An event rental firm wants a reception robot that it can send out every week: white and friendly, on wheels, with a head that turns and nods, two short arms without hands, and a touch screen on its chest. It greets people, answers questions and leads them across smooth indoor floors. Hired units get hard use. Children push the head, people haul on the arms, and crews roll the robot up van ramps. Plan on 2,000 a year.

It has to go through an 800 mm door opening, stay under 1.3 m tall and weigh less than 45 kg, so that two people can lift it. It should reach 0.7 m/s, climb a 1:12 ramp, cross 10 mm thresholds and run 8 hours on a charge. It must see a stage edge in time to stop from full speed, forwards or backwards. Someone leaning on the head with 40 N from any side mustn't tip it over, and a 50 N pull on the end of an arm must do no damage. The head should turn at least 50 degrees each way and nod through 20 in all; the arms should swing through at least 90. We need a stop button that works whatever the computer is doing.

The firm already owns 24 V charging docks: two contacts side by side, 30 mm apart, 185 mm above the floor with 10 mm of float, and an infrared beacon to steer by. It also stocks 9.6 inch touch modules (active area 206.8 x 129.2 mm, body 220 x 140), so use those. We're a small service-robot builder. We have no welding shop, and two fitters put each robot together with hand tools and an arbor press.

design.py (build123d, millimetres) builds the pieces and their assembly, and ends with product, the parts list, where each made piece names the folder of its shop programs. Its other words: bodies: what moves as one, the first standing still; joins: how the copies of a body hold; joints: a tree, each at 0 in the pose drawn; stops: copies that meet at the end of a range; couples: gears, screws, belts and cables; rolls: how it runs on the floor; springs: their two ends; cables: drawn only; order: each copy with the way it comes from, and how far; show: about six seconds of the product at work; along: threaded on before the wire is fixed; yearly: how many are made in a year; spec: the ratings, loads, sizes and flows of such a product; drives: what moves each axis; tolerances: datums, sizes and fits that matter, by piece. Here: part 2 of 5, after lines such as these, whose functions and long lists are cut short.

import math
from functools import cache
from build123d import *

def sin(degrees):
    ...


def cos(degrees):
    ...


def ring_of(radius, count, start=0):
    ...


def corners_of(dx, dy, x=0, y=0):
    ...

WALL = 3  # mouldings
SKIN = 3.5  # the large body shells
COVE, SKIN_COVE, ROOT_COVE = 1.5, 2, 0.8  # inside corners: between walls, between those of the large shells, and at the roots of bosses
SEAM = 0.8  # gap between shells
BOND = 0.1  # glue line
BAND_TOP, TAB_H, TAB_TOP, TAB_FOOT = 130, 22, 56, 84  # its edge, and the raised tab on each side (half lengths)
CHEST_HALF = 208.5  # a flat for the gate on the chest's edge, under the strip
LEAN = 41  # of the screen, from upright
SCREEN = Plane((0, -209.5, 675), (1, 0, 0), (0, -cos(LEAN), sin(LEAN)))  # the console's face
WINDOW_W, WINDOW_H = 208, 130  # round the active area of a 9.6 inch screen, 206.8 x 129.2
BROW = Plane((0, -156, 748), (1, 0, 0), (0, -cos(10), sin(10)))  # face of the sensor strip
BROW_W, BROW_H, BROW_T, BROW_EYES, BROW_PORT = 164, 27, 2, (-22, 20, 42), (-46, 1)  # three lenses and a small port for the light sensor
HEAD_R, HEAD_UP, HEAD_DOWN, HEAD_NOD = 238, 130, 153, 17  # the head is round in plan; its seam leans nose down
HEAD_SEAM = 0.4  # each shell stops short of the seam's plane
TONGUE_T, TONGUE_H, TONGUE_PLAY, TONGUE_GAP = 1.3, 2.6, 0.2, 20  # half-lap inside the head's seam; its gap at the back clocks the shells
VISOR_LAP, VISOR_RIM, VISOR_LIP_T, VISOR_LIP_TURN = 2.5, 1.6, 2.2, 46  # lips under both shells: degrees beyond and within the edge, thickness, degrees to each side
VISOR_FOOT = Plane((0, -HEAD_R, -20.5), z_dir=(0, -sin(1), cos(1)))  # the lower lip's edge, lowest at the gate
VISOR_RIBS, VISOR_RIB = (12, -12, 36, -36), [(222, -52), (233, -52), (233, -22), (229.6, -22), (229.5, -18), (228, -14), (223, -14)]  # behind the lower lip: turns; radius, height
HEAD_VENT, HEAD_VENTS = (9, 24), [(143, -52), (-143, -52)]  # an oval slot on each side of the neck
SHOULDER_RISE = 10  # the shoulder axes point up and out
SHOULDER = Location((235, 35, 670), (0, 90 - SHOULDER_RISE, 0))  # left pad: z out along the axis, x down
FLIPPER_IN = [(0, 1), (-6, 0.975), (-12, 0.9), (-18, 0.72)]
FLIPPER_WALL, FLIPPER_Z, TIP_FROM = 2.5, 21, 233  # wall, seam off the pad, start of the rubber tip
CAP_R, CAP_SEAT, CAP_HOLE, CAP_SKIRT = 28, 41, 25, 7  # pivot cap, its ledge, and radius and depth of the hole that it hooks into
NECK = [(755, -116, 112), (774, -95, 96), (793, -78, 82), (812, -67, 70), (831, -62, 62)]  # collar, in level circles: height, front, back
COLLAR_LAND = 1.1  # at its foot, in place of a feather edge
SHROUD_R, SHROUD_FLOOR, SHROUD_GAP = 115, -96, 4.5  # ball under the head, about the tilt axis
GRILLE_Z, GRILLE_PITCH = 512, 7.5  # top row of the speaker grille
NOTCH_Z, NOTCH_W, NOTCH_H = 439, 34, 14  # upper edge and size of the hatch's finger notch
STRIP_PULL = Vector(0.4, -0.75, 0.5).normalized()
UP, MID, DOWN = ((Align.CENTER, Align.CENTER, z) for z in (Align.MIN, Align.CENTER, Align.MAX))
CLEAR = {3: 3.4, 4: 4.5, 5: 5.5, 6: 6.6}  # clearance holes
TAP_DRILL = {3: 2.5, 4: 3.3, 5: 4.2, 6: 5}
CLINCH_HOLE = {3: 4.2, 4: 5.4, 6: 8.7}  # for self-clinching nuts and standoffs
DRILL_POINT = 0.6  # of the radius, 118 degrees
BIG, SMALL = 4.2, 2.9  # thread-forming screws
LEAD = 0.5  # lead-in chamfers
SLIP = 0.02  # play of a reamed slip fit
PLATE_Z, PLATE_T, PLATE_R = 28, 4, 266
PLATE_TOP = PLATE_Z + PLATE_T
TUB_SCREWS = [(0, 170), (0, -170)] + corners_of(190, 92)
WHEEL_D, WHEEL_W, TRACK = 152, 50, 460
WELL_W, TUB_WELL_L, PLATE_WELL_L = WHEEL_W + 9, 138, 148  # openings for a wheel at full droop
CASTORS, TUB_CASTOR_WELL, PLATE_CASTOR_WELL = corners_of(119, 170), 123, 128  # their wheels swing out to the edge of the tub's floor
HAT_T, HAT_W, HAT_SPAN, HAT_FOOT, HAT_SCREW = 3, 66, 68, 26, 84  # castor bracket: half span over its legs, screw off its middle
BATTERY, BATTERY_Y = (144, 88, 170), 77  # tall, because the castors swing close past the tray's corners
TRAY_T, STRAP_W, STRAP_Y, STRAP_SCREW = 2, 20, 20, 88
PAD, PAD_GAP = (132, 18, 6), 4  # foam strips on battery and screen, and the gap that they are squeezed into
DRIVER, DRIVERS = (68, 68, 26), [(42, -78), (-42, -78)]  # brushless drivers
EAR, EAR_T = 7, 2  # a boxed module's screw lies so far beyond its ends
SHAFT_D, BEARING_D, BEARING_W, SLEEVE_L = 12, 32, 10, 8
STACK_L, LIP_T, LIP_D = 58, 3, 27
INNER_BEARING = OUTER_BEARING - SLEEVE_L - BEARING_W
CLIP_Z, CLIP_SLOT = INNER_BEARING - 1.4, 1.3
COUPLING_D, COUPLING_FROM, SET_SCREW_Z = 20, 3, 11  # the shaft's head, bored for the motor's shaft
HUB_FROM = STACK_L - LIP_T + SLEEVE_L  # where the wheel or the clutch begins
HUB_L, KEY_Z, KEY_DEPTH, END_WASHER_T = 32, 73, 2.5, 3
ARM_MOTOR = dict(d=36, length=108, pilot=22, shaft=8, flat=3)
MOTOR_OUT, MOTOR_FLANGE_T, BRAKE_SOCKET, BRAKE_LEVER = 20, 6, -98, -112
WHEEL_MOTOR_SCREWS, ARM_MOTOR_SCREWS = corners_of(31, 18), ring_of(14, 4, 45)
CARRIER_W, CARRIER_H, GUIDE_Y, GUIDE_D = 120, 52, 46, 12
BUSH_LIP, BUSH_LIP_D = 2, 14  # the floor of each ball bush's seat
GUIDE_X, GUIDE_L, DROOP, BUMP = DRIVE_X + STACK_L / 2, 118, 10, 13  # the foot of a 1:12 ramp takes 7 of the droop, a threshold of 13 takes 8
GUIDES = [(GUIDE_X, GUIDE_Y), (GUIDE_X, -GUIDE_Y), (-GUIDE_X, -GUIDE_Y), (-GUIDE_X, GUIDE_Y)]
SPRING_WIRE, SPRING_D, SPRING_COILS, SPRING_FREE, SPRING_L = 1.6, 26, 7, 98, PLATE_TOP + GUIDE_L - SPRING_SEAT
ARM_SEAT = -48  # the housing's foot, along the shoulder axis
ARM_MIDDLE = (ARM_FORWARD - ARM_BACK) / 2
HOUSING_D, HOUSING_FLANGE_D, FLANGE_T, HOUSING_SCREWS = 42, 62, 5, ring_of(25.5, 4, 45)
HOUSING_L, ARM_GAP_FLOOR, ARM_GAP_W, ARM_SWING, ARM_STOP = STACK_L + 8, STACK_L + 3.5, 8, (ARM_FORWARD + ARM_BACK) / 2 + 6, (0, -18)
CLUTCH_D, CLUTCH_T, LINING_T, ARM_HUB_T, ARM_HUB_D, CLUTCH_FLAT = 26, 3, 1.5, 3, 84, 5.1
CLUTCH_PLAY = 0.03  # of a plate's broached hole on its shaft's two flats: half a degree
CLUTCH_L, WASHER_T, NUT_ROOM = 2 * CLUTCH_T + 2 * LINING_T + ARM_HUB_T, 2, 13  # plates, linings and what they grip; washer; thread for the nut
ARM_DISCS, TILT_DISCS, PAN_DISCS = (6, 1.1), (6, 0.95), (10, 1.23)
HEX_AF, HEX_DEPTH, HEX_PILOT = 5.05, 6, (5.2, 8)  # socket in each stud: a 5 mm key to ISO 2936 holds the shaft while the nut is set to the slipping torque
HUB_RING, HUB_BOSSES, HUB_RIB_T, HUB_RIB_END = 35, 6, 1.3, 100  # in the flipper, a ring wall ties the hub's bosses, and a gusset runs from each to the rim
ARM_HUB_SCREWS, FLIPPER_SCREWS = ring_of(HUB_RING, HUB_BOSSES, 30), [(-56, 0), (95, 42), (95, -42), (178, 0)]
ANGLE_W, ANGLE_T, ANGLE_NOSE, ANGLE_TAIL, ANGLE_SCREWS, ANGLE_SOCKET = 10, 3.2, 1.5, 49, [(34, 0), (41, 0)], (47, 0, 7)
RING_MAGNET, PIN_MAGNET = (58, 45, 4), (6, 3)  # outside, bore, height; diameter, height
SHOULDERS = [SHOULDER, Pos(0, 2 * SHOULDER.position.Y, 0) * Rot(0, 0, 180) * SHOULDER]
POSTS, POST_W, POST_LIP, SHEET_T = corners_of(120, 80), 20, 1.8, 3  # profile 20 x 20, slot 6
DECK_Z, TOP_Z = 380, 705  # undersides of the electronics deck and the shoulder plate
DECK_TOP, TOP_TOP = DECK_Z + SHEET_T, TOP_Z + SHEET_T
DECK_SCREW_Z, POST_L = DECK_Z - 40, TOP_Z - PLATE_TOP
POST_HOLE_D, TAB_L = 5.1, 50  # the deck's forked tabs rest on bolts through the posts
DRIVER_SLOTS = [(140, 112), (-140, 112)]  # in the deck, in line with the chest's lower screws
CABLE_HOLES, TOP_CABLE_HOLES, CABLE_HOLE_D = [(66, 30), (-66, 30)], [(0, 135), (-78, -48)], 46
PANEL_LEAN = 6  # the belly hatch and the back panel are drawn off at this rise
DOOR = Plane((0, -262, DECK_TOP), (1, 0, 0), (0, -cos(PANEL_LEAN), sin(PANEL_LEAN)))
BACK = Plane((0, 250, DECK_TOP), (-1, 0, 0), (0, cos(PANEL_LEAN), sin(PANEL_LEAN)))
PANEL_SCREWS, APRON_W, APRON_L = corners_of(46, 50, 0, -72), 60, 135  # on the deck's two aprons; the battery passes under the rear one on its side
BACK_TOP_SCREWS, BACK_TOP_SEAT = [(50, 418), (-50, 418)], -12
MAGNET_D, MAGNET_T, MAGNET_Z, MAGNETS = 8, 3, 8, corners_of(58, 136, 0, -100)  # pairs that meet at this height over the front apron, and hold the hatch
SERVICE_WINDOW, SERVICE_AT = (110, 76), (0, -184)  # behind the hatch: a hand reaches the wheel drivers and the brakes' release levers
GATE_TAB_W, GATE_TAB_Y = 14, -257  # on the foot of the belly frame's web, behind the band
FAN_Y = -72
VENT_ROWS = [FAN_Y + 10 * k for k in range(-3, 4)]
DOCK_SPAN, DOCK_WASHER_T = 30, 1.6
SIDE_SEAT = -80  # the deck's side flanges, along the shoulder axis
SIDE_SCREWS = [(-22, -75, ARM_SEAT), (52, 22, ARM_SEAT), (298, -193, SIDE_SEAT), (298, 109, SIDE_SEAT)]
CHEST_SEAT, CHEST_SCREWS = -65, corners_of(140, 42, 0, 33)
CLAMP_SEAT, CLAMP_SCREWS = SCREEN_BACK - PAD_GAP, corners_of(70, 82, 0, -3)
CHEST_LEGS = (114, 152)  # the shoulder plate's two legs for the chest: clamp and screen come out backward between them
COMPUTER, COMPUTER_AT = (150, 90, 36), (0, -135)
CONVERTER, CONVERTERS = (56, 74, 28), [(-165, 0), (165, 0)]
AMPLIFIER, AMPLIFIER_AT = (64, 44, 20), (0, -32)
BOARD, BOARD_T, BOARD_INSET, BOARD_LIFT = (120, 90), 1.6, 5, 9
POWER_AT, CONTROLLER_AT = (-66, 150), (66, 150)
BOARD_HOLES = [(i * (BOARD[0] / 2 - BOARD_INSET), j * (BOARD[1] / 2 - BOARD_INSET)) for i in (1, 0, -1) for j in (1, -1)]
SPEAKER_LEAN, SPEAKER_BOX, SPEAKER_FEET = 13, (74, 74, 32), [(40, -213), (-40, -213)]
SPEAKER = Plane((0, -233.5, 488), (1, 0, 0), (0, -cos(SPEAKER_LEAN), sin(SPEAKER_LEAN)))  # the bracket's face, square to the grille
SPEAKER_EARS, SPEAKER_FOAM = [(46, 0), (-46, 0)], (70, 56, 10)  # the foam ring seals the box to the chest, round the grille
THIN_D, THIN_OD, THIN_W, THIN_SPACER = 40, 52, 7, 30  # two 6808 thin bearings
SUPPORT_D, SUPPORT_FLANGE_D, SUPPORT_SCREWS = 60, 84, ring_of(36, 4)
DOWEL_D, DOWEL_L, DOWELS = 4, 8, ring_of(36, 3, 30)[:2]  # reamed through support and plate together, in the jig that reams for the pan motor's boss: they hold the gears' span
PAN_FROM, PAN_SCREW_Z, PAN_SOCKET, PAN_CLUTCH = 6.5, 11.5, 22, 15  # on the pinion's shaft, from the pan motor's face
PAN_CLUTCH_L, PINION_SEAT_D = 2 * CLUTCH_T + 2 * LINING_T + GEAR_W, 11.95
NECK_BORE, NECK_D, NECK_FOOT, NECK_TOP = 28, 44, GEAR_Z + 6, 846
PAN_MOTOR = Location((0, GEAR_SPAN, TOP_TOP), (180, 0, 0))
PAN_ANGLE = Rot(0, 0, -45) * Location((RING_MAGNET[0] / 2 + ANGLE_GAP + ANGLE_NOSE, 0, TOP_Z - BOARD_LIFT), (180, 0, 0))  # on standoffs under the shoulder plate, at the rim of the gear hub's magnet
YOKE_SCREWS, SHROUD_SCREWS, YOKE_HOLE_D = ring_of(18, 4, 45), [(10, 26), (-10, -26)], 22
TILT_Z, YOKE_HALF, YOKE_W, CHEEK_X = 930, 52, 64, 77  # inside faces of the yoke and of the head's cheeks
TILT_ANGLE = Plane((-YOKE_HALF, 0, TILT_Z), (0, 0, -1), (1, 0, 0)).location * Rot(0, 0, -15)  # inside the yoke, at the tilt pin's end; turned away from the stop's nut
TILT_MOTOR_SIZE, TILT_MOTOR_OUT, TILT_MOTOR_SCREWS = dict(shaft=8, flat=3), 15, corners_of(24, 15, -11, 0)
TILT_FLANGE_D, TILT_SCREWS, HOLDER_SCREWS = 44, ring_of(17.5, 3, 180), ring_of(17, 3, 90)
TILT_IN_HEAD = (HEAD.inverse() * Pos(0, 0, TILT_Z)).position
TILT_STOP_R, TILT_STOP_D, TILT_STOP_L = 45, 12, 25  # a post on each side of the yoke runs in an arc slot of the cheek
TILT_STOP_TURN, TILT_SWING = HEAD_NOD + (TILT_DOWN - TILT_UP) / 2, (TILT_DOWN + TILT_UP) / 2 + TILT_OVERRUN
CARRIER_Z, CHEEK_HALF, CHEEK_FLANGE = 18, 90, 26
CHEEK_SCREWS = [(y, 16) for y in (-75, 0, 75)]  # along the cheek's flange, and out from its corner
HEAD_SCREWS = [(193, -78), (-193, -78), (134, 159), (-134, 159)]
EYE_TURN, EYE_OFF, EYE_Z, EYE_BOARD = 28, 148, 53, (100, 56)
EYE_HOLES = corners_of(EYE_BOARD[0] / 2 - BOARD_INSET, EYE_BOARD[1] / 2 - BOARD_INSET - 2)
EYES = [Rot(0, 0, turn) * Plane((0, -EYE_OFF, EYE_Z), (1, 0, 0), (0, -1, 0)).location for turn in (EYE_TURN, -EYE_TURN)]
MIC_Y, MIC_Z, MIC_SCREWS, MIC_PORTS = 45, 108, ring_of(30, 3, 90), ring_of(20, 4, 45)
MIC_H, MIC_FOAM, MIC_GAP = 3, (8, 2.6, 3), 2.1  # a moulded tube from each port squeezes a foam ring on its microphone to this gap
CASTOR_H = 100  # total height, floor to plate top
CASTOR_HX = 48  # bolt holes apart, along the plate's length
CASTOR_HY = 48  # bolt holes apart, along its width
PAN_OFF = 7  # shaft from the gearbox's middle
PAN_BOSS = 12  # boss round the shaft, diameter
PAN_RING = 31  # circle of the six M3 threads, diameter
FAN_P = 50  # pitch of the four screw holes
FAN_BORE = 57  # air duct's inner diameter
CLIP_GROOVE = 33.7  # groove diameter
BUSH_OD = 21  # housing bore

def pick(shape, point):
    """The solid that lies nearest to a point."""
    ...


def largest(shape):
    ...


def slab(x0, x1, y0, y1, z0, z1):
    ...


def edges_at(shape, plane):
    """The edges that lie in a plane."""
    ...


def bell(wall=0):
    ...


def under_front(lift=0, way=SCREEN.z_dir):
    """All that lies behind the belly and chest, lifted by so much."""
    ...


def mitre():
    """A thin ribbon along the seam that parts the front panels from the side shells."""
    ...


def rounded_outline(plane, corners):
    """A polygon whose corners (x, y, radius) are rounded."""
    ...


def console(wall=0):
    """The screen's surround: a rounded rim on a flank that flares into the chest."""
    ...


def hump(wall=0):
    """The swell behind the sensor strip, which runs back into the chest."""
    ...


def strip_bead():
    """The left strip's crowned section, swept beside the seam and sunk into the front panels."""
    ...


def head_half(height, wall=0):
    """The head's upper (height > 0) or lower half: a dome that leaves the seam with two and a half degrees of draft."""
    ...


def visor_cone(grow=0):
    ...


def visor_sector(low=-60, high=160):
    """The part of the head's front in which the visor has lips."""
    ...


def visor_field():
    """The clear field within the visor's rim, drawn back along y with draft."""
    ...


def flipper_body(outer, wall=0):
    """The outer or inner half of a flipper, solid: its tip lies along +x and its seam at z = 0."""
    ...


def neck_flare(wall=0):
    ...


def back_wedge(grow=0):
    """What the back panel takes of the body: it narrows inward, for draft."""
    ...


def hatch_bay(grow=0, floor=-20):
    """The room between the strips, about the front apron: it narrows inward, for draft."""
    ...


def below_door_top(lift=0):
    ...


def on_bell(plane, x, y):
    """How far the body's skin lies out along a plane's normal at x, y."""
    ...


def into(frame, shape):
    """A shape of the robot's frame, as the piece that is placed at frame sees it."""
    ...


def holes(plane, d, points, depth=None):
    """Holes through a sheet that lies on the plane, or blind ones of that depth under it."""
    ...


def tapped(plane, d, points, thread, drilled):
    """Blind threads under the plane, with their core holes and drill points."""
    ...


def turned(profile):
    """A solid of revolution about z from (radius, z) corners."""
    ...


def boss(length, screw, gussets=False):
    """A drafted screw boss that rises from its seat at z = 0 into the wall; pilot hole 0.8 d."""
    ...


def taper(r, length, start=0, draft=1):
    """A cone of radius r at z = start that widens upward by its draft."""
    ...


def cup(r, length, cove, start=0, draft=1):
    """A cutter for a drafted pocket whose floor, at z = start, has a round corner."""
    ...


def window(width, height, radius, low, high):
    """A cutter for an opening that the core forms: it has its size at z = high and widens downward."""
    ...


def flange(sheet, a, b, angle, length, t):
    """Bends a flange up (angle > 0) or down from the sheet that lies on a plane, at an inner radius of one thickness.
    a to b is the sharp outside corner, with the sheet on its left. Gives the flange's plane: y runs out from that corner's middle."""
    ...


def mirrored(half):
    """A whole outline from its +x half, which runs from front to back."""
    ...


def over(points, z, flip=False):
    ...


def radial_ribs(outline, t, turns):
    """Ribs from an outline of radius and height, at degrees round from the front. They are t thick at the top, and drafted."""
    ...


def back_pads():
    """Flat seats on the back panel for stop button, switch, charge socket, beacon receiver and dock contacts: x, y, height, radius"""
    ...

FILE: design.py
def back_cups():
    return over(PANEL_SCREWS, 0) + over(BACK_TOP_SCREWS, BACK_TOP_SEAT)


def back_panel_outside():
    with BuildPart() as body:
        add(into(BACK, bell()))
        for x, y, z, r in back_pads():
            with Locations((x, y, z - 16)):
                Cone(r + 8, r, 16, align=UP)
            fillet(body.edges(Select.NEW), SKIN_COVE)
        with Locations(*back_cups()):
            add(cup(4.8, 60, ROOT_COVE, WALL), mode=Mode.SUBTRACT)
    return body.part


def make_back_panel():
    with BuildPart() as room:
        add(into(BACK, bell(SKIN)))
        for x, y, z, r in back_pads():
            with Locations(*over([(x, y)], z - SKIN, flip=True)):
                add(cup(r - 2, 14, SKIN_COVE, draft=30))
        with Locations(*back_cups()):
            add(taper(7.3, 60), mode=Mode.SUBTRACT)
        fillet(room.edges(Select.NEW), COVE)
    stop, switch, socket, beacon, dock = back_pads()
    with BuildPart() as panel:
        add(back_panel_outside())
        add(room.part, mode=Mode.SUBTRACT)
        add(into(BACK, back_wedge() & slab(-200, 200, 100, 400, BAND_TOP + SEAM, 1000)), mode=Mode.INTERSECT)
        add(into(BACK, mitre()), mode=Mode.SUBTRACT)
        with Locations(*back_cups()):
            add(taper(CLEAR[4] / 2 + 0.1, 5, -1, draft=-1), mode=Mode.SUBTRACT)
        for (x, y, z, _), d, spread in ((stop, 22.3, [0]), (switch, 19.3, [0]), (socket, 16.3, [0]), (beacon, 12.3, [0]), (dock, CLEAR[6], [DOCK_SPAN / 2, -DOCK_SPAN / 2])):
            with Locations(*[(x + dx, y, z) for dx in spread]):
                add(taper(d / 2 + 0.1, 7, -6, draft=-1), mode=Mode.SUBTRACT)
        with Locations(*[(0, y, round(on_bell(BACK, 0, y))) for y in VENT_ROWS]):
            add(window(64, 4, 1.5, -9, 1), mode=Mode.SUBTRACT)
    return largest(panel.part)


def belly_zone():
    return into(DOOR, below_door_top() & slab(-200, 200, -400, -200, BAND_TOP + SEAM, 600))


def belly_frame_outside():
    with BuildPart() as bay:
        add(hatch_bay(floor=WALL))
        fillet(edges_at(bay.part, Plane.XY.offset(WALL)), COVE)
        with Locations(*over(MAGNETS, MAGNET_Z + 1, flip=True)):
            add(taper(MAGNET_D / 2 + 2, MAGNET_Z), mode=Mode.SUBTRACT)
        fillet(bay.edges(Select.NEW), ROOT_COVE)
    with BuildPart() as body:
        add(into(DOOR, under_front()))
        add(bay.part, mode=Mode.SUBTRACT)
        with Locations(*over(MAGNETS, MAGNET_Z)):  # the mouth's cone centres the hatch's magnet
            add(turned([(0, -MAGNET_T), (MAGNET_D / 2 + BOND / 2, -MAGNET_T), (MAGNET_D / 2 + BOND, 0), (MAGNET_D / 2 + 1.3, 2), (0, 2)]), mode=Mode.SUBTRACT)
    return body.part


def make_belly_frame():
    """Two rails under the strips, and between them a web that is screwed to the deck's apron, behind the hatch"""
    with BuildPart() as trough:
        add(hatch_bay(WALL - 0.4, floor=0))
        fillet(edges_at(trough.part, Plane.XY), COVE + WALL)
    with BuildPart() as room:
        add(into(DOOR, under_front(-WALL - 0.2, DOOR.z_dir)))
        add(trough.part, mode=Mode.SUBTRACT)
        fillet(room.edges(Select.NEW), COVE)
    with BuildPart() as frame:
        add(belly_frame_outside())
        add(belly_zone() + slab(-GATE_TAB_W / 2, GATE_TAB_W / 2, GATE_TAB_Y, 0, -1, WALL + 1), mode=Mode.INTERSECT)
        add(room.part, mode=Mode.SUBTRACT)
        add(into(DOOR, mitre()), mode=Mode.SUBTRACT)
        with Locations(*PANEL_SCREWS):
            add(taper(CLEAR[5] / 2, 5, -1, draft=-1), mode=Mode.SUBTRACT)
        with Locations(SERVICE_AT):
            add(window(*SERVICE_WINDOW, 12, -1, WALL + 1), mode=Mode.SUBTRACT)
    return largest(frame.part)


def belly_hatch_outside():
    return into(DOOR, under_front())


def make_belly_hatch():
    r, top = MAGNET_D / 2 + BOND / 2, DOOR.to_local_coords(Vector(0, -287, NOTCH_Z)).Y
    with BuildPart() as room:
        add(into(DOOR, under_front(-WALL - 0.2, DOOR.z_dir)))
        with Locations(*over(MAGNETS, MAGNET_Z + 1)):  # cored bosses for the magnets
            add(taper(r + 1.4, 20) - turned([(0, 0), (r + BOND / 2, 0), (r, MAGNET_T - 1), (r - 0.5, MAGNET_T - 1), (r - 0.7, 20), (0, 20)]), mode=Mode.SUBTRACT)
    notch = [rounded_outline(Plane.XY.offset(z), [(-NOTCH_W / 2 - more, top + more, 2), (-NOTCH_W / 4 - more / 2, top - NOTCH_H - more, 11), (NOTCH_W / 4 + more / 2, top - NOTCH_H - more, 11), (NOTCH_W / 2 + more, top + more, 2)])
             for z, more in ((20, 0.4), (40, 0))]
    with BuildPart() as hatch:
        add(belly_hatch_outside())
        add(belly_zone() & hatch_bay(-SEAM / 2), mode=Mode.INTERSECT)
        add(room.part, mode=Mode.SUBTRACT)
        add(Solid.make_loft(notch, ruled=True), mode=Mode.SUBTRACT)
    return largest(hatch.part)


def chest_outside():
    forms = [into(SCREEN, form) for form in (under_front(), console(), hump())]
    with BuildPart() as body:
        for form in forms[::-1]:
            add(form)
        fillet(new_edges(*forms, combined=body.part), SKIN_COVE)
    return body.part


def make_chest_panel():
    with BuildPart() as room:
        add(into(SCREEN, under_front(-SKIN - 0.3)))
        add(into(SCREEN, console(WALL)))
        add(into(SCREEN, hump(WALL)))
        with Locations(*over(CHEST_SCREWS, CHEST_SEAT)):
            add(boss(42, BIG), mode=Mode.SUBTRACT)
        with Locations(*over(CLAMP_SCREWS, CLAMP_SEAT)):
            add(boss(42, SMALL), mode=Mode.SUBTRACT)
    grille = [Vector((k - (5 - row) / 2) * GRILLE_PITCH, -275 - 1.5 * row, GRILLE_Z - row * GRILLE_PITCH * 0.9) for row in range(6) for k in range(6 - row)]
    with BuildPart() as panel:
        add(chest_outside())
        add(into(SCREEN, below_door_top(SEAM)), mode=Mode.SUBTRACT)
        add(room.part, mode=Mode.SUBTRACT)
        add(into(SCREEN, mitre()), mode=Mode.SUBTRACT)
        add(slab(-CHEST_HALF, CHEST_HALF, -500, 600, -400, 100), mode=Mode.INTERSECT)
        add(window(WINDOW_W, WINDOW_H, 2, -5, 0.5), mode=Mode.SUBTRACT)
        with Locations(SCREEN.to_local_coords(BROW.from_local_coords((4, 1, 0)))):  # for the camera
            add(window(112, 15, 2, -10, 7), mode=Mode.SUBTRACT)
        with Locations(SCREEN.to_local_coords(Vector(0, 0, 807))):  # for the neck
            add(window(88, 72, 30, -45, 40), mode=Mode.SUBTRACT)
        with Locations(*[SCREEN.to_local_coords(point) for point in grille]):
            add(taper(2.1, 20, -12, draft=-1), mode=Mode.SUBTRACT)
    return pick(panel.part, (0, -90, 0))


def strip_frame(side=1):
    return Plane((0, 0, 0), (0, STRIP_PULL.Z, -STRIP_PULL.Y), (side * STRIP_PULL.X, STRIP_PULL.Y, STRIP_PULL.Z))


@cache
def make_strip_left():
    with BuildPart() as strip:
        add(into(strip_frame(), strip_bead()))
        add(into(strip_frame(), slab(SEAM / 2, 400, -400, 400, BAND_TOP + SEAM, 1000)), mode=Mode.INTERSECT)
        add(into(strip_frame(), under_front(BOND)), mode=Mode.SUBTRACT)
    return largest(strip.part)


def make_strip_right():
    return mirror(make_strip_left(), about=Plane.XZ)


def make_neck_collar():
    with BuildPart() as collar:
        add(neck_flare())
        add(neck_flare(WALL + 0.3), mode=Mode.SUBTRACT)
        add(under_front(COLLAR_LAND + BOND, (0, 0, 1)), mode=Mode.SUBTRACT)
    flare = pick(collar.part, (0, NECK[-1][1], NECK[-1][0]))
    foot = min(flare.faces(), key=lambda face: face.normal_at().Z)
    return (flare + Solid.extrude(foot, (0, 0, -COLLAR_LAND))).solid()


def shroud_outside(wall=0):
    with BuildPart() as ball:
        Sphere(SHROUD_R - wall)
        add(slab(-130, 130, -130, 130, SHROUD_FLOOR + wall, -5), mode=Mode.INTERSECT)
    return ball.part


def make_neck_shroud():
    with BuildPart() as room:
        add(shroud_outside(WALL - 0.5))
        with Locations(*over(SHROUD_SCREWS, NECK_TOP - TILT_Z, flip=True)):
            add(boss(12, SMALL), mode=Mode.SUBTRACT)
    with BuildPart() as shroud:
        add(shroud_outside())
        add(room.part, mode=Mode.SUBTRACT)
        add(slab(-130, 130, -130, 130, -6, 0), mode=Mode.SUBTRACT)
        add(taper(NECK_D / 2 + 1, 6, SHROUD_FLOOR - 1), mode=Mode.SUBTRACT)
    return shroud.part


def head_tongue(play=0):
    """It rises from the lower shell's rim into a rebate of the upper one: it locates them, and shuts in the eyes' light."""
    inside, top = HEAD_R - WALL + 0.1 - 4 * play, HEAD_SEAM + TONGUE_H + 2 * play
    outside = HEAD_R - WALL + 0.1 + TONGUE_T + play
    return turned([(inside, -1), (outside, -1), (outside - 0.08, top), (inside + 0.08, top)]).rotate(Axis.Z, 90) - slab(play - TONGUE_GAP / 2, TONGUE_GAP / 2 - play, 0, 250, -2, 9)


def make_upper_head_shell():
    ports = [(x, y + MIC_Y) for x, y in MIC_PORTS]
    with BuildPart() as room:
        add(head_half(HEAD_UP, WALL))
        add(head_tongue(TONGUE_PLAY))
        with Locations(*over(ports, MIC_Z + MIC_H + MIC_GAP)):  # sound tubes
            add(taper(3.1, 16), mode=Mode.SUBTRACT)
        with Locations(*over(HEAD_SCREWS, CARRIER_Z + SHEET_T)):
            add(boss(52, BIG), mode=Mode.SUBTRACT)
        with Locations(*over([(x, y + MIC_Y) for x, y in MIC_SCREWS], MIC_Z)):
            add(boss(22, SMALL), mode=Mode.SUBTRACT)
    with BuildPart() as shell:
        add(head_half(HEAD_UP))
        add(room.part, mode=Mode.SUBTRACT)
        add(slab(-250, 250, -250, 250, -1, HEAD_SEAM), mode=Mode.SUBTRACT)
        add(visor_cone(0.15), mode=Mode.SUBTRACT)
        with Locations(*over(ports, MIC_Z + MIC_H)):  # microphone ports
            add(taper(1.3, HEAD_UP - MIC_Z, draft=-1), mode=Mode.SUBTRACT)
    return shell.part


def lower_head_outside():
    with BuildPart() as body:
        add(head_half(-HEAD_DOWN))
        add(slab(-290, 290, -290, 290, 0, 60))
        with Locations(*over(HEAD_SCREWS, CARRIER_Z, flip=True)):
            add(taper(4.4, 120, 2.5, draft=0.55), mode=Mode.SUBTRACT)
    return body.part


def make_lower_head_shell():
    with BuildPart() as room:
        add(head_half(-HEAD_DOWN, WALL))
        add(slab(-300, 300, -300, 300, -HEAD_SEAM, 70))
        add(head_tongue(), mode=Mode.SUBTRACT)
        with Locations(*over(HEAD_SCREWS, CARRIER_Z, flip=True)):
            add(taper(6.6, 120, draft=0.55), mode=Mode.SUBTRACT)
        add(radial_ribs(VISOR_RIB, 1.1, VISOR_RIBS), mode=Mode.SUBTRACT)
    with BuildPart() as shell:
        add(lower_head_outside())
        add(room.part, mode=Mode.SUBTRACT)
        add(visor_cone(0.15), mode=Mode.SUBTRACT)
        with Locations(TILT_IN_HEAD):
            Sphere(SHROUD_R + SHROUD_GAP, mode=Mode.SUBTRACT)
        with Locations(*over(HEAD_SCREWS, CARRIER_Z, flip=True)):
            add(taper(CLEAR[4] / 2 + 0.1, 5, -1, draft=-1), mode=Mode.SUBTRACT)
        with Locations(*over(HEAD_VENTS, -HEAD_DOWN, flip=True)):
            add(window(*HEAD_VENT, 4, -55, -25), mode=Mode.SUBTRACT)
    return shell.part


def whole_head(wall=0):
    return (head_half(HEAD_UP, wall) + head_half(-HEAD_DOWN, wall)).solid()


def make_visor():
    """Its upper lip is bonded under the upper shell; the lower one stands between the lower shell and its ribs."""
    with BuildPart() as lips:
        add(whole_head(WALL + BOND))
        add(visor_cone(VISOR_LAP), mode=Mode.INTERSECT)
        add(visor_sector(), mode=Mode.INTERSECT)
        add(whole_head(WALL + BOND + VISOR_LIP_T), mode=Mode.SUBTRACT)
        add(visor_field(), mode=Mode.SUBTRACT)
        split(bisect_by=VISOR_FOOT)
    with BuildPart() as visor:
        add(whole_head())
        add(visor_cone(), mode=Mode.INTERSECT)
        add(whole_head(SKIN), mode=Mode.SUBTRACT)
        add(lips.part)
    return visor.part


def flipper_outer_outside():
    with BuildPart() as body:
        add(flipper_body(True))
        add(taper(CAP_R + 2, 10, CAP_SEAT, draft=5), mode=Mode.SUBTRACT)
    return body.part


def make_flipper_outer():
    with BuildPart() as room:
        add(flipper_body(True, FLIPPER_WALL))
        add(taper(CAP_R + 4, 10, CAP_SEAT - 2, draft=5), mode=Mode.SUBTRACT)
        add(taper(CAP_HOLE + 1.7, CAP_SKIRT - 1, CAP_SEAT - CAP_SKIRT), mode=Mode.SUBTRACT)
        with Locations(*over(FLIPPER_SCREWS, 0.2)):
            add(boss(45, SMALL), mode=Mode.SUBTRACT)
        add(slab(-90, 260, -95, 95, -1, 0.2))
    with BuildPart() as half:
        add(flipper_outer_outside())
        add(room.part, mode=Mode.SUBTRACT)
        add(taper(CAP_HOLE + 0.14, CAP_SKIRT + 2, CAP_SEAT - CAP_SKIRT - 1, draft=-1), mode=Mode.SUBTRACT)
    return half.part


def flipper_inner_outside():
    with BuildPart() as body:
        add(flipper_body(False))
        fillet(edges_at(body.part, Plane.XY.offset(FLIPPER_IN[-1][0])), COVE + FLIPPER_WALL)
        add(slab(-120, 290, -125, 125, 0, 30))
        with Locations(*over(FLIPPER_SCREWS, 0.2, flip=True)):
            add(taper(3.2, 20, 2), mode=Mode.SUBTRACT)
    return body.part


def make_flipper_inner():
    seat, floor, t, magnet = ARM_SEAT + HUB_FROM + CLUTCH_T + LINING_T - FLIPPER_Z, FLIPPER_IN[-1][0] + FLIPPER_WALL, HUB_RIB_T / 2, RING_MAGNET[0] / 2
    with BuildPart() as room:
        add(flipper_body(False, FLIPPER_WALL))
        fillet(edges_at(room.part, Plane.XY.offset(floor)), COVE)
        add(slab(-130, 300, -135, 135, -0.2, 40))
        with Locations(*over(FLIPPER_SCREWS, 0.2, flip=True)):
            add(taper(5, 20), mode=Mode.SUBTRACT)
        add(turned([(HUB_RING - t - 0.15, floor - 1), (HUB_RING + t + 0.15, floor - 1), (HUB_RING + t, seat - 1), (HUB_RING - t, seat - 1)]), mode=Mode.SUBTRACT)
        gusset = [(magnet, floor - 1), (HUB_RIB_END, floor - 1), (HUB_RING + 4.5, seat - 1.5), (magnet + 1, seat - 1.5)]  # its inner edge centres the magnet
        add(radial_ribs(gusset, HUB_RIB_T, range(0, 360, 360 // HUB_BOSSES)), mode=Mode.SUBTRACT)
        with Locations(*over(ARM_HUB_SCREWS, seat, flip=True)):
            add(taper(BIG, 16, draft=0.6), mode=Mode.SUBTRACT)
            add(taper(0.4 * BIG, seat - floor, draft=-0.6))
    with BuildPart() as half:
        add(flipper_inner_outside())
        add(room.part, mode=Mode.SUBTRACT)
        add(taper(HOUSING_D / 2 + 1.5, 6, -19), mode=Mode.SUBTRACT)
        with Locations(*over(FLIPPER_SCREWS, 0.2, flip=True)):
            add(taper(1.65, 4, -1, draft=-1), mode=Mode.SUBTRACT)
    return half.part


def flipper_tip_outside():
    rows = [(TIP_FROM - 4, 29, -12.5, 17), (238, 23, -9.6, 12.8), (244.5, 15, -6.4, 8), (248, 7.5, -3.5, 4.2), (248.8, 2.5, -1.3, 1.6)]  # x, half width, low, high
    return Solid.make_loft([Wire([Edge.make_ellipse(half, (high - low) / 2, Plane((x, 0, (low + high) / 2), (0, 1, 0), (1, 0, 0)))]) for x, half, low, high in rows])


def make_flipper_tip():
    with BuildPart() as tip:
        add(flipper_tip_outside())
        add(slab(TIP_FROM - 10, TIP_FROM, -50, 50, -50, 50), mode=Mode.SUBTRACT)
        add((flipper_body(True) + flipper_body(False)).moved(Pos(BOND, 0, 0)), mode=Mode.SUBTRACT)
    return tip.part


def pivot_cap_outside():
    with BuildPart() as body:
        with BuildSketch(Plane.XZ):
            with BuildLine():
                RadiusArc((0, 5.6), (CAP_R - 0.1, 2.4), 125)
                Polyline((CAP_R - 0.1, 2.4), (CAP_R, 0), (0, 0), (0, 5.6))
            make_face()
        revolve(axis=Axis.Z)
    return body.part


def make_pivot_cap():
    r, ramp = CAP_HOLE - 0.05, 0.25 - CAP_SKIRT
    with BuildPart() as hooks:  # two: they go in on 25 degrees and draw the cap down on 35
        add(turned([(r - 1.3, 0), (r, 0), (r, ramp), (r + 0.6, ramp - 0.85), (r - 0.4, ramp - 3), (r - 1.1, ramp - 3)]))
        add(Solid.make_loft([Wire.make_rect(width, 2 * CAP_R, Plane.XY.offset(z)) for width, z in ((11.4, -12), (12, 0))], ruled=True), mode=Mode.INTERSECT)
    with BuildPart() as cap:
        add(pivot_cap_outside())
        add(hooks.part)
        add(turned([(0, 0), (r - 1.3, 0), (r - 1.35, 1), (12, 2.6), (0, 3.2)]), mode=Mode.SUBTRACT)
    return cap.part


# ---------------------------------------------------------------- sheet metal
def castor_places():
    """Each castor bracket, with its span along the base's rim."""
    return [Location((x, y, 0), (0, 0, math.degrees(math.atan2(y, x)) - 90)) for x, y in CASTORS]


def ears(size, at):
    return [(at[0], at[1] + side * (size[1] / 2 + EAR)) for side in (1, -1)]


def strap_feet():
    return corners_of(STRAP_SCREW, STRAP_Y, 0, BATTERY_Y)


def make_base_plate():
    with BuildPart() as plate:
        with BuildSketch():
            Circle(PLATE_R)
            with Locations((TRACK / 2 + WELL_W / 2, 0), (-TRACK / 2 - WELL_W / 2, 0)):
                RectangleRounded(2 * WELL_W, PLATE_WELL_L, 6, mode=Mode.SUBTRACT)
            RectangleRounded(240, 40, 10, mode=Mode.SUBTRACT)  # under the motors
            with Locations(*[place * Pos(0, PLATE_CASTOR_WELL / 2) for place in castor_places()]):
                SlotCenterToCenter(PLATE_CASTOR_WELL, PLATE_CASTOR_WELL, rotation=90, mode=Mode.SUBTRACT)
        extrude(amount=PLATE_T)
        holes(Plane.XY, CLEAR[6], GUIDES)
        holes(Plane.XY, CLEAR[5], POSTS)
        holes(Plane.XY, 4, TUB_SCREWS + [(place * Pos(x, 0, 0)).position for place in castor_places() for x in (HAT_SCREW, -HAT_SCREW)])
        holes(Plane.XY, 4, strap_feet() + [point for at in DRIVERS for point in ears(DRIVER, at)])
    return plate.part


def hat(half, width, height, foot, t):
    """Legs and feet under a crown that lies on z = 0. Gives the planes of the feet."""
    feet = []
    for side in (1, -1):
        leg = flange(Plane.XY, (side * half, -side * width / 2), (side * half, side * width / 2), -90, height + t, t)
        feet.append(flange(leg, (width / 2, height + t), (-width / 2, height + t), 90, foot, t))
    return feet


def make_castor_bracket():
    with BuildPart() as bracket:
        Box(2 * HAT_SPAN, HAT_W, HAT_T, align=UP)
        for foot in hat(HAT_SPAN, HAT_W, CASTOR_H - PLATE_TOP, HAT_FOOT + HAT_T, HAT_T):
            holes(foot, CLEAR[4], [(0, HAT_SCREW - HAT_SPAN + HAT_T)])
        holes(Plane.XY, CLINCH_HOLE[6], corners_of(CASTOR_HX / 2, CASTOR_HY / 2))
    return bracket.part


def make_battery_strap():
    half = BATTERY[0] / 2 + 1 + TRAY_T
    with BuildPart() as strap:
        Box(2 * half, STRAP_W, TRAY_T, align=UP)
        for foot in hat(half, STRAP_W, BATTERY[2] + PAD_GAP, STRAP_SCREW - half + 11, TRAY_T):
            holes(foot, CLEAR[4], [(0, STRAP_SCREW - half + TRAY_T)])
    return strap.part


def make_battery_tray():
    dx, dy = BATTERY[0] / 2 - 2, BATTERY[1] / 2 + 1 + TRAY_T
    with BuildPart() as tray:
        Box(2 * dx, 2 * dy, TRAY_T, align=UP)
        Box(2 * STRAP_SCREW + STRAP_W, 2 * STRAP_Y + STRAP_W, TRAY_T, align=UP)  # the straps' feet clamp these tongues
        for side in (1, -1):
            flange(Plane.XY, (side * dx, side * dy), (-side * dx, side * dy), 90, 30, TRAY_T)
        holes(Plane.XY, CLEAR[4], corners_of(STRAP_SCREW, STRAP_Y))
    return tray.part


def make_spring_bridge():
    with BuildPart() as bridge:
        with BuildSketch():
            SlotCenterToCenter(2 * GUIDE_Y, SPRING_D + 4, rotation=90)
        extrude(amount=PLATE_T)
        holes(Plane.XY, CLEAR[6], [(0, GUIDE_Y), (0, -GUIDE_Y)])
    return bridge.part


def seat_corner(seat, z):
    """The x at which a plane across the shoulder axis passes the height z."""
    return SHOULDER.position.X + (seat - (z - SHOULDER.position.Z) * sin(SHOULDER_RISE)) / cos(SHOULDER_RISE)


def across(frame, z):
    """A plane of the robot's frame, as a sheet whose underside lies at the height z sees it."""
    return Plane(Pos(0, 0, -z) * (frame.location if isinstance(frame, Plane) else frame))


def make_electronics_deck():
    side, front, back = seat_corner(SIDE_SEAT, DECK_TOP), DOOR.origin.Y, BACK.origin.Y
    fore, aft = (SHOULDER.position.Y + SIDE_SCREWS[k][1] + more for k, more in ((2, -14), (3, 14)))
    post_x, post_y = POSTS[0]
    inside = post_x - POST_W / 2
    with BuildPart() as deck:
        with BuildSketch():
            Polygon(*mirrored([(APRON_W, front), (APRON_W, front + 12), (side - 12, fore), (side, fore), (side, aft), (side - 12, aft), (130, 212), (APRON_W, back - 12), (APRON_W, back)]), align=None)
            with Locations(*corners_of(inside + TAB_L / 2 - 5, post_y)):  # the posts pass here, and their tabs are lanced from it
                Rectangle(TAB_L + 6, 26, mode=Mode.SUBTRACT)
            with Locations(*DRIVER_SLOTS):
                SlotOverall(30, 14, rotation=90, mode=Mode.SUBTRACT)
            with Locations(*corners_of(inside - 4, post_y)):
                Rectangle(8, 20)
        extrude(amount=SHEET_T)
        for x, y in POSTS:
            way = math.copysign(1, x)
            tab = flange(Plane.XY, (way * inside, y - way * 10), (way * inside, y + way * 10), -90, TAB_L, SHEET_T)
            with BuildSketch(tab):  # the fork, with its lead-in
                with Locations((0, DECK_TOP - DECK_SCREW_Z + 10)):
                    SlotCenterToCenter(20, POST_HOLE_D, rotation=90)
                Polygon((0, TAB_L - 4), (5, TAB_L + 1), (-5, TAB_L + 1), align=None)
            extrude(amount=SHEET_T, mode=Mode.SUBTRACT)
        for way, shoulder in zip((1, -1), SHOULDERS):
            flange(Plane.XY, *[(way * side, y) for y in (fore, aft)[::way]], SHOULDER_RISE - 90, 34, SHEET_T)
            holes(across(shoulder * Pos(0, 0, SIDE_SEAT), DECK_Z), CLEAR[4], [(x, way * y) for x, y, seat in SIDE_SCREWS if seat == SIDE_SEAT])
        flange(Plane.XY, (-APRON_W, front), (APRON_W, front), PANEL_LEAN - 90, APRON_L, SHEET_T)
        flange(Plane.XY, (APRON_W, back), (-APRON_W, back), PANEL_LEAN - 90, APRON_L, SHEET_T)
        holes(across(DOOR, DECK_Z), CLINCH_HOLE[4], PANEL_SCREWS)
        holes(across(DOOR, DECK_Z), 64, [(0, FAN_Y)])
        holes(across(BACK, DECK_Z), CLINCH_HOLE[4], PANEL_SCREWS + corners_of(FAN_P / 2, FAN_P / 2, 0, FAN_Y))
        holes(across(BACK, DECK_Z), FAN_BORE, [(0, FAN_Y)])
        holes(Plane.XY, CABLE_HOLE_D, CABLE_HOLES)
        holes(Plane.XY, CLINCH_HOLE[4], module_feet() + SPEAKER_FEET)
        holes(Plane.XY, CLINCH_HOLE[3], board_posts())
    return deck.part


def module_feet():
    modules = ((COMPUTER, COMPUTER_AT), (AMPLIFIER, AMPLIFIER_AT), (CONVERTER, CONVERTERS[0]), (CONVERTER, CONVERTERS[1]))
    return [point for size, at in modules for point in ears(size, at)]


def board_posts():
    return [(x + dx, y + dy) for x, y in (POWER_AT, CONTROLLER_AT) for dx, dy in BOARD_HOLES]

def make_shoulder_plate():
    side, fore, aft, (leg, wing), tail = seat_corner(ARM_SEAT, TOP_TOP), -55, 76, CHEST_LEGS, 64
    front = SCREEN.origin.Y - (CHEST_SEAT - (TOP_TOP - SCREEN.origin.Z) * sin(LEAN)) / cos(LEAN)
    back = BACK.origin.Y + (BACK_TOP_SEAT - (TOP_Z - DECK_TOP) * sin(PANEL_LEAN)) / cos(PANEL_LEAN)
    with BuildPart() as plate:
        with BuildSketch():
            Polygon(*mirrored([(leg, front + 8), (leg, front), (wing, front), (wing, fore), (side, fore), (side, aft), (wing, aft), (135, 100), (tail, back - 14), (tail, back)]), align=None)
        extrude(amount=SHEET_T)
        for way, shoulder in zip((1, -1), SHOULDERS):
            flange(Plane.XY, *[(way * side, y) for y in (fore, aft)[::way]], SHOULDER_RISE - 90, 112, SHEET_T)
            seat = shoulder * Pos(0, 0, ARM_SEAT)
            holes(across(seat, TOP_Z), CLEAR[4], [(x, way * y) for x, y, z in SIDE_SCREWS if z == ARM_SEAT])
            holes(across(seat, TOP_Z), ARM_MOTOR["pilot"] + 0.2, [(0, 0)])
            holes(across(seat, TOP_Z), 3.2, ARM_MOTOR_SCREWS)
            holes(across(seat * Rot(0, 0, -way * ARM_MIDDLE), TOP_Z), CLINCH_HOLE[4], HOUSING_SCREWS)
        for start, end in ((-wing, -leg), (leg, wing)):
            flange(Plane.XY, (start, front), (end, front), LEAN - 90, 122, SHEET_T)
        holes(across(SCREEN.offset(CHEST_SEAT), TOP_Z), CLEAR[4], CHEST_SCREWS)
        flange(Plane.XY, (tail, back), (-tail, back), 90 + PANEL_LEAN, 108, SHEET_T)
        holes(across(BACK.offset(BACK_TOP_SEAT), TOP_Z), CLINCH_HOLE[4], BACK_TOP_SCREWS)
        holes(Plane.XY, CLEAR[5], POSTS)
        holes(Plane.XY, THIN_OD - 4.4, [(0, 0)])  # its rim bears the lower bearing's outer ring
        holes(Plane.XY, CLINCH_HOLE[4], SUPPORT_SCREWS)
        holes(Plane.XY, DOWEL_D + SLIP, DOWELS)
        holes(across(PAN_MOTOR, TOP_Z), PAN_BOSS + SLIP, [(0, 0)])
        holes(across(PAN_MOTOR, TOP_Z), CLEAR[3], pan_motor_screws())
        holes(across(PAN_ANGLE * Pos(0, 0, -BOARD_LIFT), TOP_Z), CLINCH_HOLE[3], ANGLE_SCREWS)
        holes(Plane.XY, CABLE_HOLE_D, TOP_CABLE_HOLES)
    return plate.part


def pan_motor_screws():
    return [(x, y - PAN_OFF) for x, y in ring_of(PAN_RING / 2, 3, 30)]


def make_speaker_bracket():
    rise, half = (SPEAKER.origin.Z - DECK_TOP) / cos(SPEAKER_LEAN), SPEAKER_EARS[0][0] + 10
    foot = SPEAKER.origin.Y - rise * sin(SPEAKER_LEAN)
    with BuildPart() as bracket:
        add(slab(-half, half, foot, SPEAKER_FEET[0][1] + 9, 0, SHEET_T))
        flange(Plane.XY, (-half, foot), (half, foot), 90 + SPEAKER_LEAN, rise + 24, SHEET_T)
        holes(Plane.XY, CLEAR[4], SPEAKER_FEET)
        holes(across(SPEAKER, DECK_TOP), 24, [(0, 0)])
        holes(across(SPEAKER, DECK_TOP), CLINCH_HOLE[4], SPEAKER_EARS)
    return bracket.part


def make_screen_clamp():
    with BuildPart() as clamp:
        with BuildSketch():
            with Locations((0, (CLAMP_SCREWS[0][1] + CLAMP_SCREWS[1][1]) / 2)):
                RectangleRounded(156, 177, 8)
            RectangleRounded(104, 56, 8, mode=Mode.SUBTRACT)
        extrude(amount=SHEET_T)
        holes(Plane.XY, CLEAR[3], CLAMP_SCREWS)
    return clamp.part


def tilt_seat(x):
    """A plane across the tilt axis that looks outward; its x points down."""
    return Plane((x, 0, TILT_Z), (0, 0, -1), (math.copysign(1, x), 0, 0))


def tilt_stops():
    return [tilt_seat(side * (YOKE_HALF + SHEET_T)).location * Pos(TILT_STOP_R * cos(TILT_STOP_TURN), side * TILT_STOP_R * sin(TILT_STOP_TURN), 0) for side in (1, -1)]


def make_neck_yoke():
    half = YOKE_HALF + SHEET_T
    with BuildPart() as yoke:
        Box(2 * half, YOKE_W, SHEET_T, align=UP)
        for side, above in ((1, 43), (-1, 26)):
            flange(Plane.XY, (side * half, -side * YOKE_W / 2), (side * half, side * YOKE_W / 2), 90, TILT_Z - NECK_TOP + above, SHEET_T)
        holes(Plane.XY, YOKE_HOLE_D, [(0, 0)])
        holes(Plane.XY, CLEAR[4], YOKE_SCREWS)
        holes(Plane.XY, CLEAR[3], SHROUD_SCREWS)
        holes(across(tilt_seat(half), NECK_TOP), COUPLING_D + 2, [(0, 0)])  # it clears the tilt shaft's head
        holes(across(tilt_seat(half), NECK_TOP), CLEAR[4], TILT_MOTOR_SCREWS)
        holes(across(tilt_seat(-half), NECK_TOP), 18, [(0, 0)])
        holes(across(tilt_seat(-half), NECK_TOP), 4, HOLDER_SCREWS)
        holes(across(TILT_ANGLE, NECK_TOP), 3, ANGLE_SCREWS)
        holes(across(TILT_ANGLE * Pos(0, 0, 2 * YOKE_HALF), NECK_TOP), 16, [((ANGLE_SCREWS[0][0] + ANGLE_SCREWS[1][0]) / 2, 0)])  # a driver reaches the sensor's screws through it
        for stop in tilt_stops():
            holes(across(stop, NECK_TOP), CLEAR[6], [(0, 0)])
    return yoke.part


def make_head_cheek():
    """About the tilt axis: x points down in the head, z outward."""
    top = TILT_IN_HEAD.Z - CARRIER_Z
    side = [(top, CHEEK_HALF), (top + 14, CHEEK_HALF), (TILT_STOP_R + 14, 26)]
    with BuildPart() as cheek:
        with BuildSketch():
            Polygon(*[(x, -y) for x, y in side], *side[::-1], align=None)
            SlotArc(Edge.make_circle(TILT_STOP_R, start_angle=-TILT_SWING, end_angle=TILT_SWING), TILT_STOP_D + 0.8, mode=Mode.SUBTRACT)
        extrude(amount=SHEET_T)
        holes(flange(Plane.XY, (top, CHEEK_HALF), (top, -CHEEK_HALF), 90, CHEEK_FLANGE, SHEET_T), CLINCH_HOLE[4], CHEEK_SCREWS)
        holes(Plane.XY, SHAFT_D + 0.25, [(0, 0)])
        holes(Plane.XY, CLEAR[4], TILT_SCREWS)
        holes(Plane.XY, 40, [(-56, 32), (-56, -32)])
    return cheek.part


def cheek_feet():
    return [(side * (CHEEK_X + out), TILT_IN_HEAD.Y + along) for side in (1, -1) for along, out in CHEEK_SCREWS]


def make_head_carrier():
    eye = lambda along, back=0: (along * cos(EYE_TURN) + (EYE_OFF - back) * sin(EYE_TURN), along * sin(EYE_TURN) - (EYE_OFF - back) * cos(EYE_TURN))
    (front_x, front_y), _, (rear_x, rear_y), _ = HEAD_SCREWS
    eye_half = EYE_BOARD[0] / 2 + 4
    with BuildPart() as carrier:
        with BuildSketch():
            Polygon(*mirrored([eye(-eye_half, 10), eye(-eye_half), eye(eye_half), eye(eye_half, 10),
                               (front_x + 9, front_y - 9), (front_x + 9, front_y + 9), (CHEEK_X + CHEEK_FLANGE + 2, 30), (rear_x + 13, rear_y - 1), (rear_x + 1, rear_y + 13), (30, 100)]), align=None)
            with Locations((8, 15)):  # the tilt motor and the cables swing in this window
                RectangleRounded(96, 106, 10, mode=Mode.SUBTRACT)
        extrude(amount=SHEET_T)
        for place in EYES:
            turn = Plane(Rot(0, 0, math.copysign(EYE_TURN, place.position.X)))
            flange(turn, (-eye_half, -EYE_OFF), (eye_half, -EYE_OFF), 90, EYE_Z - CARRIER_Z + EYE_BOARD[1] / 2, SHEET_T)
            holes(across(place, CARRIER_Z), CLINCH_HOLE[3], EYE_HOLES)
            holes(across(place, CARRIER_Z), 26, [(0, 0)])
        holes(Plane.XY, CLEAR[4], HEAD_SCREWS + cheek_feet())
        holes(Plane.XY, 40, [(0, -104), (48, -78), (-48, -78)])
    return carrier.part


def make_flipper_hub():
    with BuildPart() as hub:
        Cylinder(ARM_HUB_D / 2, ARM_HUB_T, align=UP)
        holes(Plane.XY, SHAFT_D + 0.25, [(0, 0)])
        holes(Plane.XY, CLEAR[4], ARM_HUB_SCREWS)
        holes(Plane.XY, 5, [ARM_STOP])
    return hub.part


def clutch_hole():
    """It bears on both flats of its shaft."""
    with BuildSketch() as hole:
        Circle(SHAFT_D / 2 + 0.05)
        Rectangle(2 * SHAFT_D, 2 * CLUTCH_FLAT + CLUTCH_PLAY, mode=Mode.INTERSECT)
    return hole.face()


def make_clutch_plate():
    with BuildPart() as plate:
        Cylinder(CLUTCH_D / 2, CLUTCH_T, align=UP)
        extrude(clutch_hole(), amount=CLUTCH_T, dir=(0, 0, 1), mode=Mode.SUBTRACT)
    return plate.part


def make_sensor_strip():
    with BuildPart() as strip:
        add(Solid.extrude(Face(rounded_outline(Plane.XY, [(-BROW_W / 2, -12, 1), (BROW_W / 2, -12, 1), (BROW_W / 2 - 6, BROW_H - 12, 11), (6 - BROW_W / 2, BROW_H - 12, 11)])), (0, 0, BROW_T)))
        holes(Plane.XY, 11, [(x, 0) for x in BROW_EYES])
        holes(Plane.XY, 5.5, [BROW_PORT])
    return strip.part


# ---------------------------------------------------------------- turned, milled and sawn pieces
POST_SLOT, POST_THREAD = mirrored([(2.9, 3.9), (5.5, 6.5), (5.5, POST_W / 2 - POST_LIP), (3.1, POST_W / 2 - POST_LIP), (3.1, 11)]), 15  # slot 6
POST_HOLES = (DECK_SCREW_Z - PLATE_TOP, TOP_Z - DECK_SCREW_Z)  # alike from both ends


def post_section():
    with BuildSketch() as section:
        Rectangle(POST_W, POST_W)
        with PolarLocations(0, 4):
            Polygon(*POST_SLOT, align=None, mode=Mode.SUBTRACT)
        Circle(TAP_DRILL[5] / 2, mode=Mode.SUBTRACT)
    return section.face()


def make_post():
    with BuildPart() as post:
        extrude(post_section(), amount=POST_L, dir=(0, 0, 1))
        for end in (FOOT, Plane.XY.offset(POST_L)):
            holes(end, 5, [(0, 0)], depth=POST_THREAD)
        holes(Plane.YZ.offset(POST_W / 2), POST_HOLE_D, [(0, z) for z in POST_HOLES], depth=POST_W)
    return post.part


def radial(z, radius):
    """A plane on +y of a round piece, for a set screw."""
    return Plane((0, radius, z), (1, 0, 0), (0, 1, 0))


def revolved(skin, bore=None):
    """A turned piece from its outside and its bore, both as (radius, z) from the foot up."""
    return turned(skin + (bore[::-1] if bore else [(0, skin[-1][1]), (0, skin[0][1])]))


FOOT = Plane((0, 0, 0), (1, 0, 0), (0, 0, -1))
STACK_BORE = [(BEARING_D / 2, CLIP_Z), (CLIP_GROOVE / 2, CLIP_Z), (CLIP_GROOVE / 2, CLIP_Z + CLIP_SLOT), (BEARING_D / 2, CLIP_Z + CLIP_SLOT),
              (BEARING_D / 2, STACK_L - LIP_T), (LIP_D / 2, STACK_L - LIP_T), (LIP_D / 2, STACK_L)]
MOTOR_THREAD, ROD_THREAD, WHEEL_THREAD, GEAR_THREAD, YOKE_THREAD = (12, 15), (14, 18), (11, 14), (7, 9), (10, 13)  # depths of thread and core hole
KEY_HOLE_D = 8  # for the set screw's key


def make_wheel_carrier():
    with BuildPart() as carrier:
        Box(CARRIER_W, CARRIER_H, STACK_L, align=UP)
        add(revolved([(BEARING_D / 2 + LEAD, 0), (BEARING_D / 2, LEAD), *STACK_BORE]), mode=Mode.SUBTRACT)
        tapped(FOOT, 5, WHEEL_MOTOR_SCREWS, *MOTOR_THREAD)
        top = radial(STACK_L / 2, CARRIER_H / 2)
        holes(top, BUSH_OD, [(GUIDE_Y, 0), (-GUIDE_Y, 0)], depth=CARRIER_H - BUSH_LIP)
        holes(top, BUSH_LIP_D, [(GUIDE_Y, 0), (-GUIDE_Y, 0)], depth=CARRIER_H)
        with Locations(top):
            with Locations((GUIDE_Y, 0, -LEAD), (-GUIDE_Y, 0, -LEAD)):
                Cone(BUSH_OD / 2, BUSH_OD / 2 + LEAD, LEAD, align=UP, mode=Mode.SUBTRACT)
        holes(radial(SET_SCREW_Z, CARRIER_H / 2), KEY_HOLE_D, [(0, 0)], depth=CARRIER_H / 2)
    return carrier.part


def make_guide_rod():
    r = GUIDE_D / 2
    with BuildPart() as rod:
        add(revolved([(r - LEAD, 0), (r, LEAD), (r, GUIDE_L - LEAD), (r - LEAD, GUIDE_L)]))
        for end in (FOOT, Plane.XY.offset(GUIDE_L)):
            tapped(end, 6, [(0, 0)], *ROD_THREAD)
    return rod.part


def coupling_mouth(z):
    return [(COUPLING_D / 2 - LEAD, z), (COUPLING_D / 2, z + LEAD)]


SHAFT_HEAD = coupling_mouth(COUPLING_FROM) + [(COUPLING_D / 2, INNER_BEARING - 1), (8, INNER_BEARING - 1), (8, INNER_BEARING), (SHAFT_D / 2, INNER_BEARING)]
WHEEL_SHAFT_L, SOCKET_FLOOR, RUN_OUT_D, KEYWAY_END = HUB_FROM + HUB_L - 1, MOTOR_OUT + 1, 5, MOTOR_OUT - 1.5
WHEEL_SHAFT = SHAFT_HEAD + [(SHAFT_D / 2, WHEEL_SHAFT_L - LEAD), (SHAFT_D / 2 - LEAD, WHEEL_SHAFT_L)]


def stud_length(discs):
    return math.ceil(math.prod(discs)) + WASHER_T + NUT_ROOM


def clutch_end(start, discs, length=CLUTCH_L, d=SHAFT_D):
    """The seat of a clutch that begins at this height, and the M10 stud for its springs and nut."""
    top, end = start + length, start + length + stud_length(discs)
    return [(d / 2, top - 2 * LEAD), (d / 2 - LEAD, top - LEAD), (5, top - LEAD), (5, end - 1), (4, end)]


ARM_SHAFT, FLAT_FROM = SHAFT_HEAD + clutch_end(HUB_FROM, ARM_DISCS), HUB_FROM - 1
TILT_FROM, TILT_SCREW_Z, TILT_SOCKET, TILT_CLUTCH = SHEET_T + 0.5, 8, TILT_MOTOR_OUT + 1, CHEEK_X - YOKE_HALF - LINING_T - CLUTCH_T  # from the tilt motor's face
TILT_COLLAR, TILT_COLLAR_D = TILT_CLUTCH - 2, 23  # the 6804 is pressed on up to it
TILT_SHAFT = (coupling_mouth(TILT_FROM) + [(COUPLING_D / 2, TILT_COLLAR), (TILT_COLLAR_D / 2, TILT_COLLAR), (TILT_COLLAR_D / 2, TILT_CLUTCH), (SHAFT_D / 2, TILT_CLUTCH)]
              + clutch_end(TILT_CLUTCH, TILT_DISCS))
PINION_SHAFT = coupling_mouth(PAN_FROM) + [(COUPLING_D / 2, PAN_CLUTCH), (PINION_SEAT_D / 2, PAN_CLUTCH)] + clutch_end(PAN_CLUTCH, PAN_DISCS, PAN_CLUTCH_L, PINION_SEAT_D)


def drive_shaft(skin, bore, floor=SOCKET_FLOOR, screw=SET_SCREW_Z, d=5):
    """The shaft's head is reamed for the motor's shaft, and a set screw bears on its flat or key."""
    r, mouth = (bore + SLIP) / 2, skin[0][1]
    add(revolved(skin, [(r + LEAD, mouth), (r, mouth + LEAD), (r, floor), (0, floor + r * DRILL_POINT), (0, skin[-1][1])]))
    holes(radial(screw, COUPLING_D / 2), d, [(0, 0)], depth=COUPLING_D / 2)


def clutch_flats(start, end):
    """They drive the clutch plates."""
    for side in (1, -1):
        add(slab(-SHAFT_D, SHAFT_D, *sorted((side * CLUTCH_FLAT, side * SHAFT_D)), start, end), mode=Mode.SUBTRACT)


def key_socket(skin):
    """In the stud's end: a countersunk pilot hole, broached to a hexagon."""
    end, r, deep = skin[-1][1], HEX_PILOT[0] / 2, HEX_PILOT[1]
    add(turned([(0, end), (r + LEAD, end), (r, end - LEAD / math.tan(math.radians(30))), (r, end - deep), (0, end - deep - r * DRILL_POINT)]), mode=Mode.SUBTRACT)
    with BuildSketch(Plane.XY.offset(end)) as hexagon:
        RegularPolygon(HEX_AF / 2, 6, major_radius=False)
    extrude(hexagon.sketch, amount=HEX_DEPTH, dir=(0, 0, -1), mode=Mode.SUBTRACT)
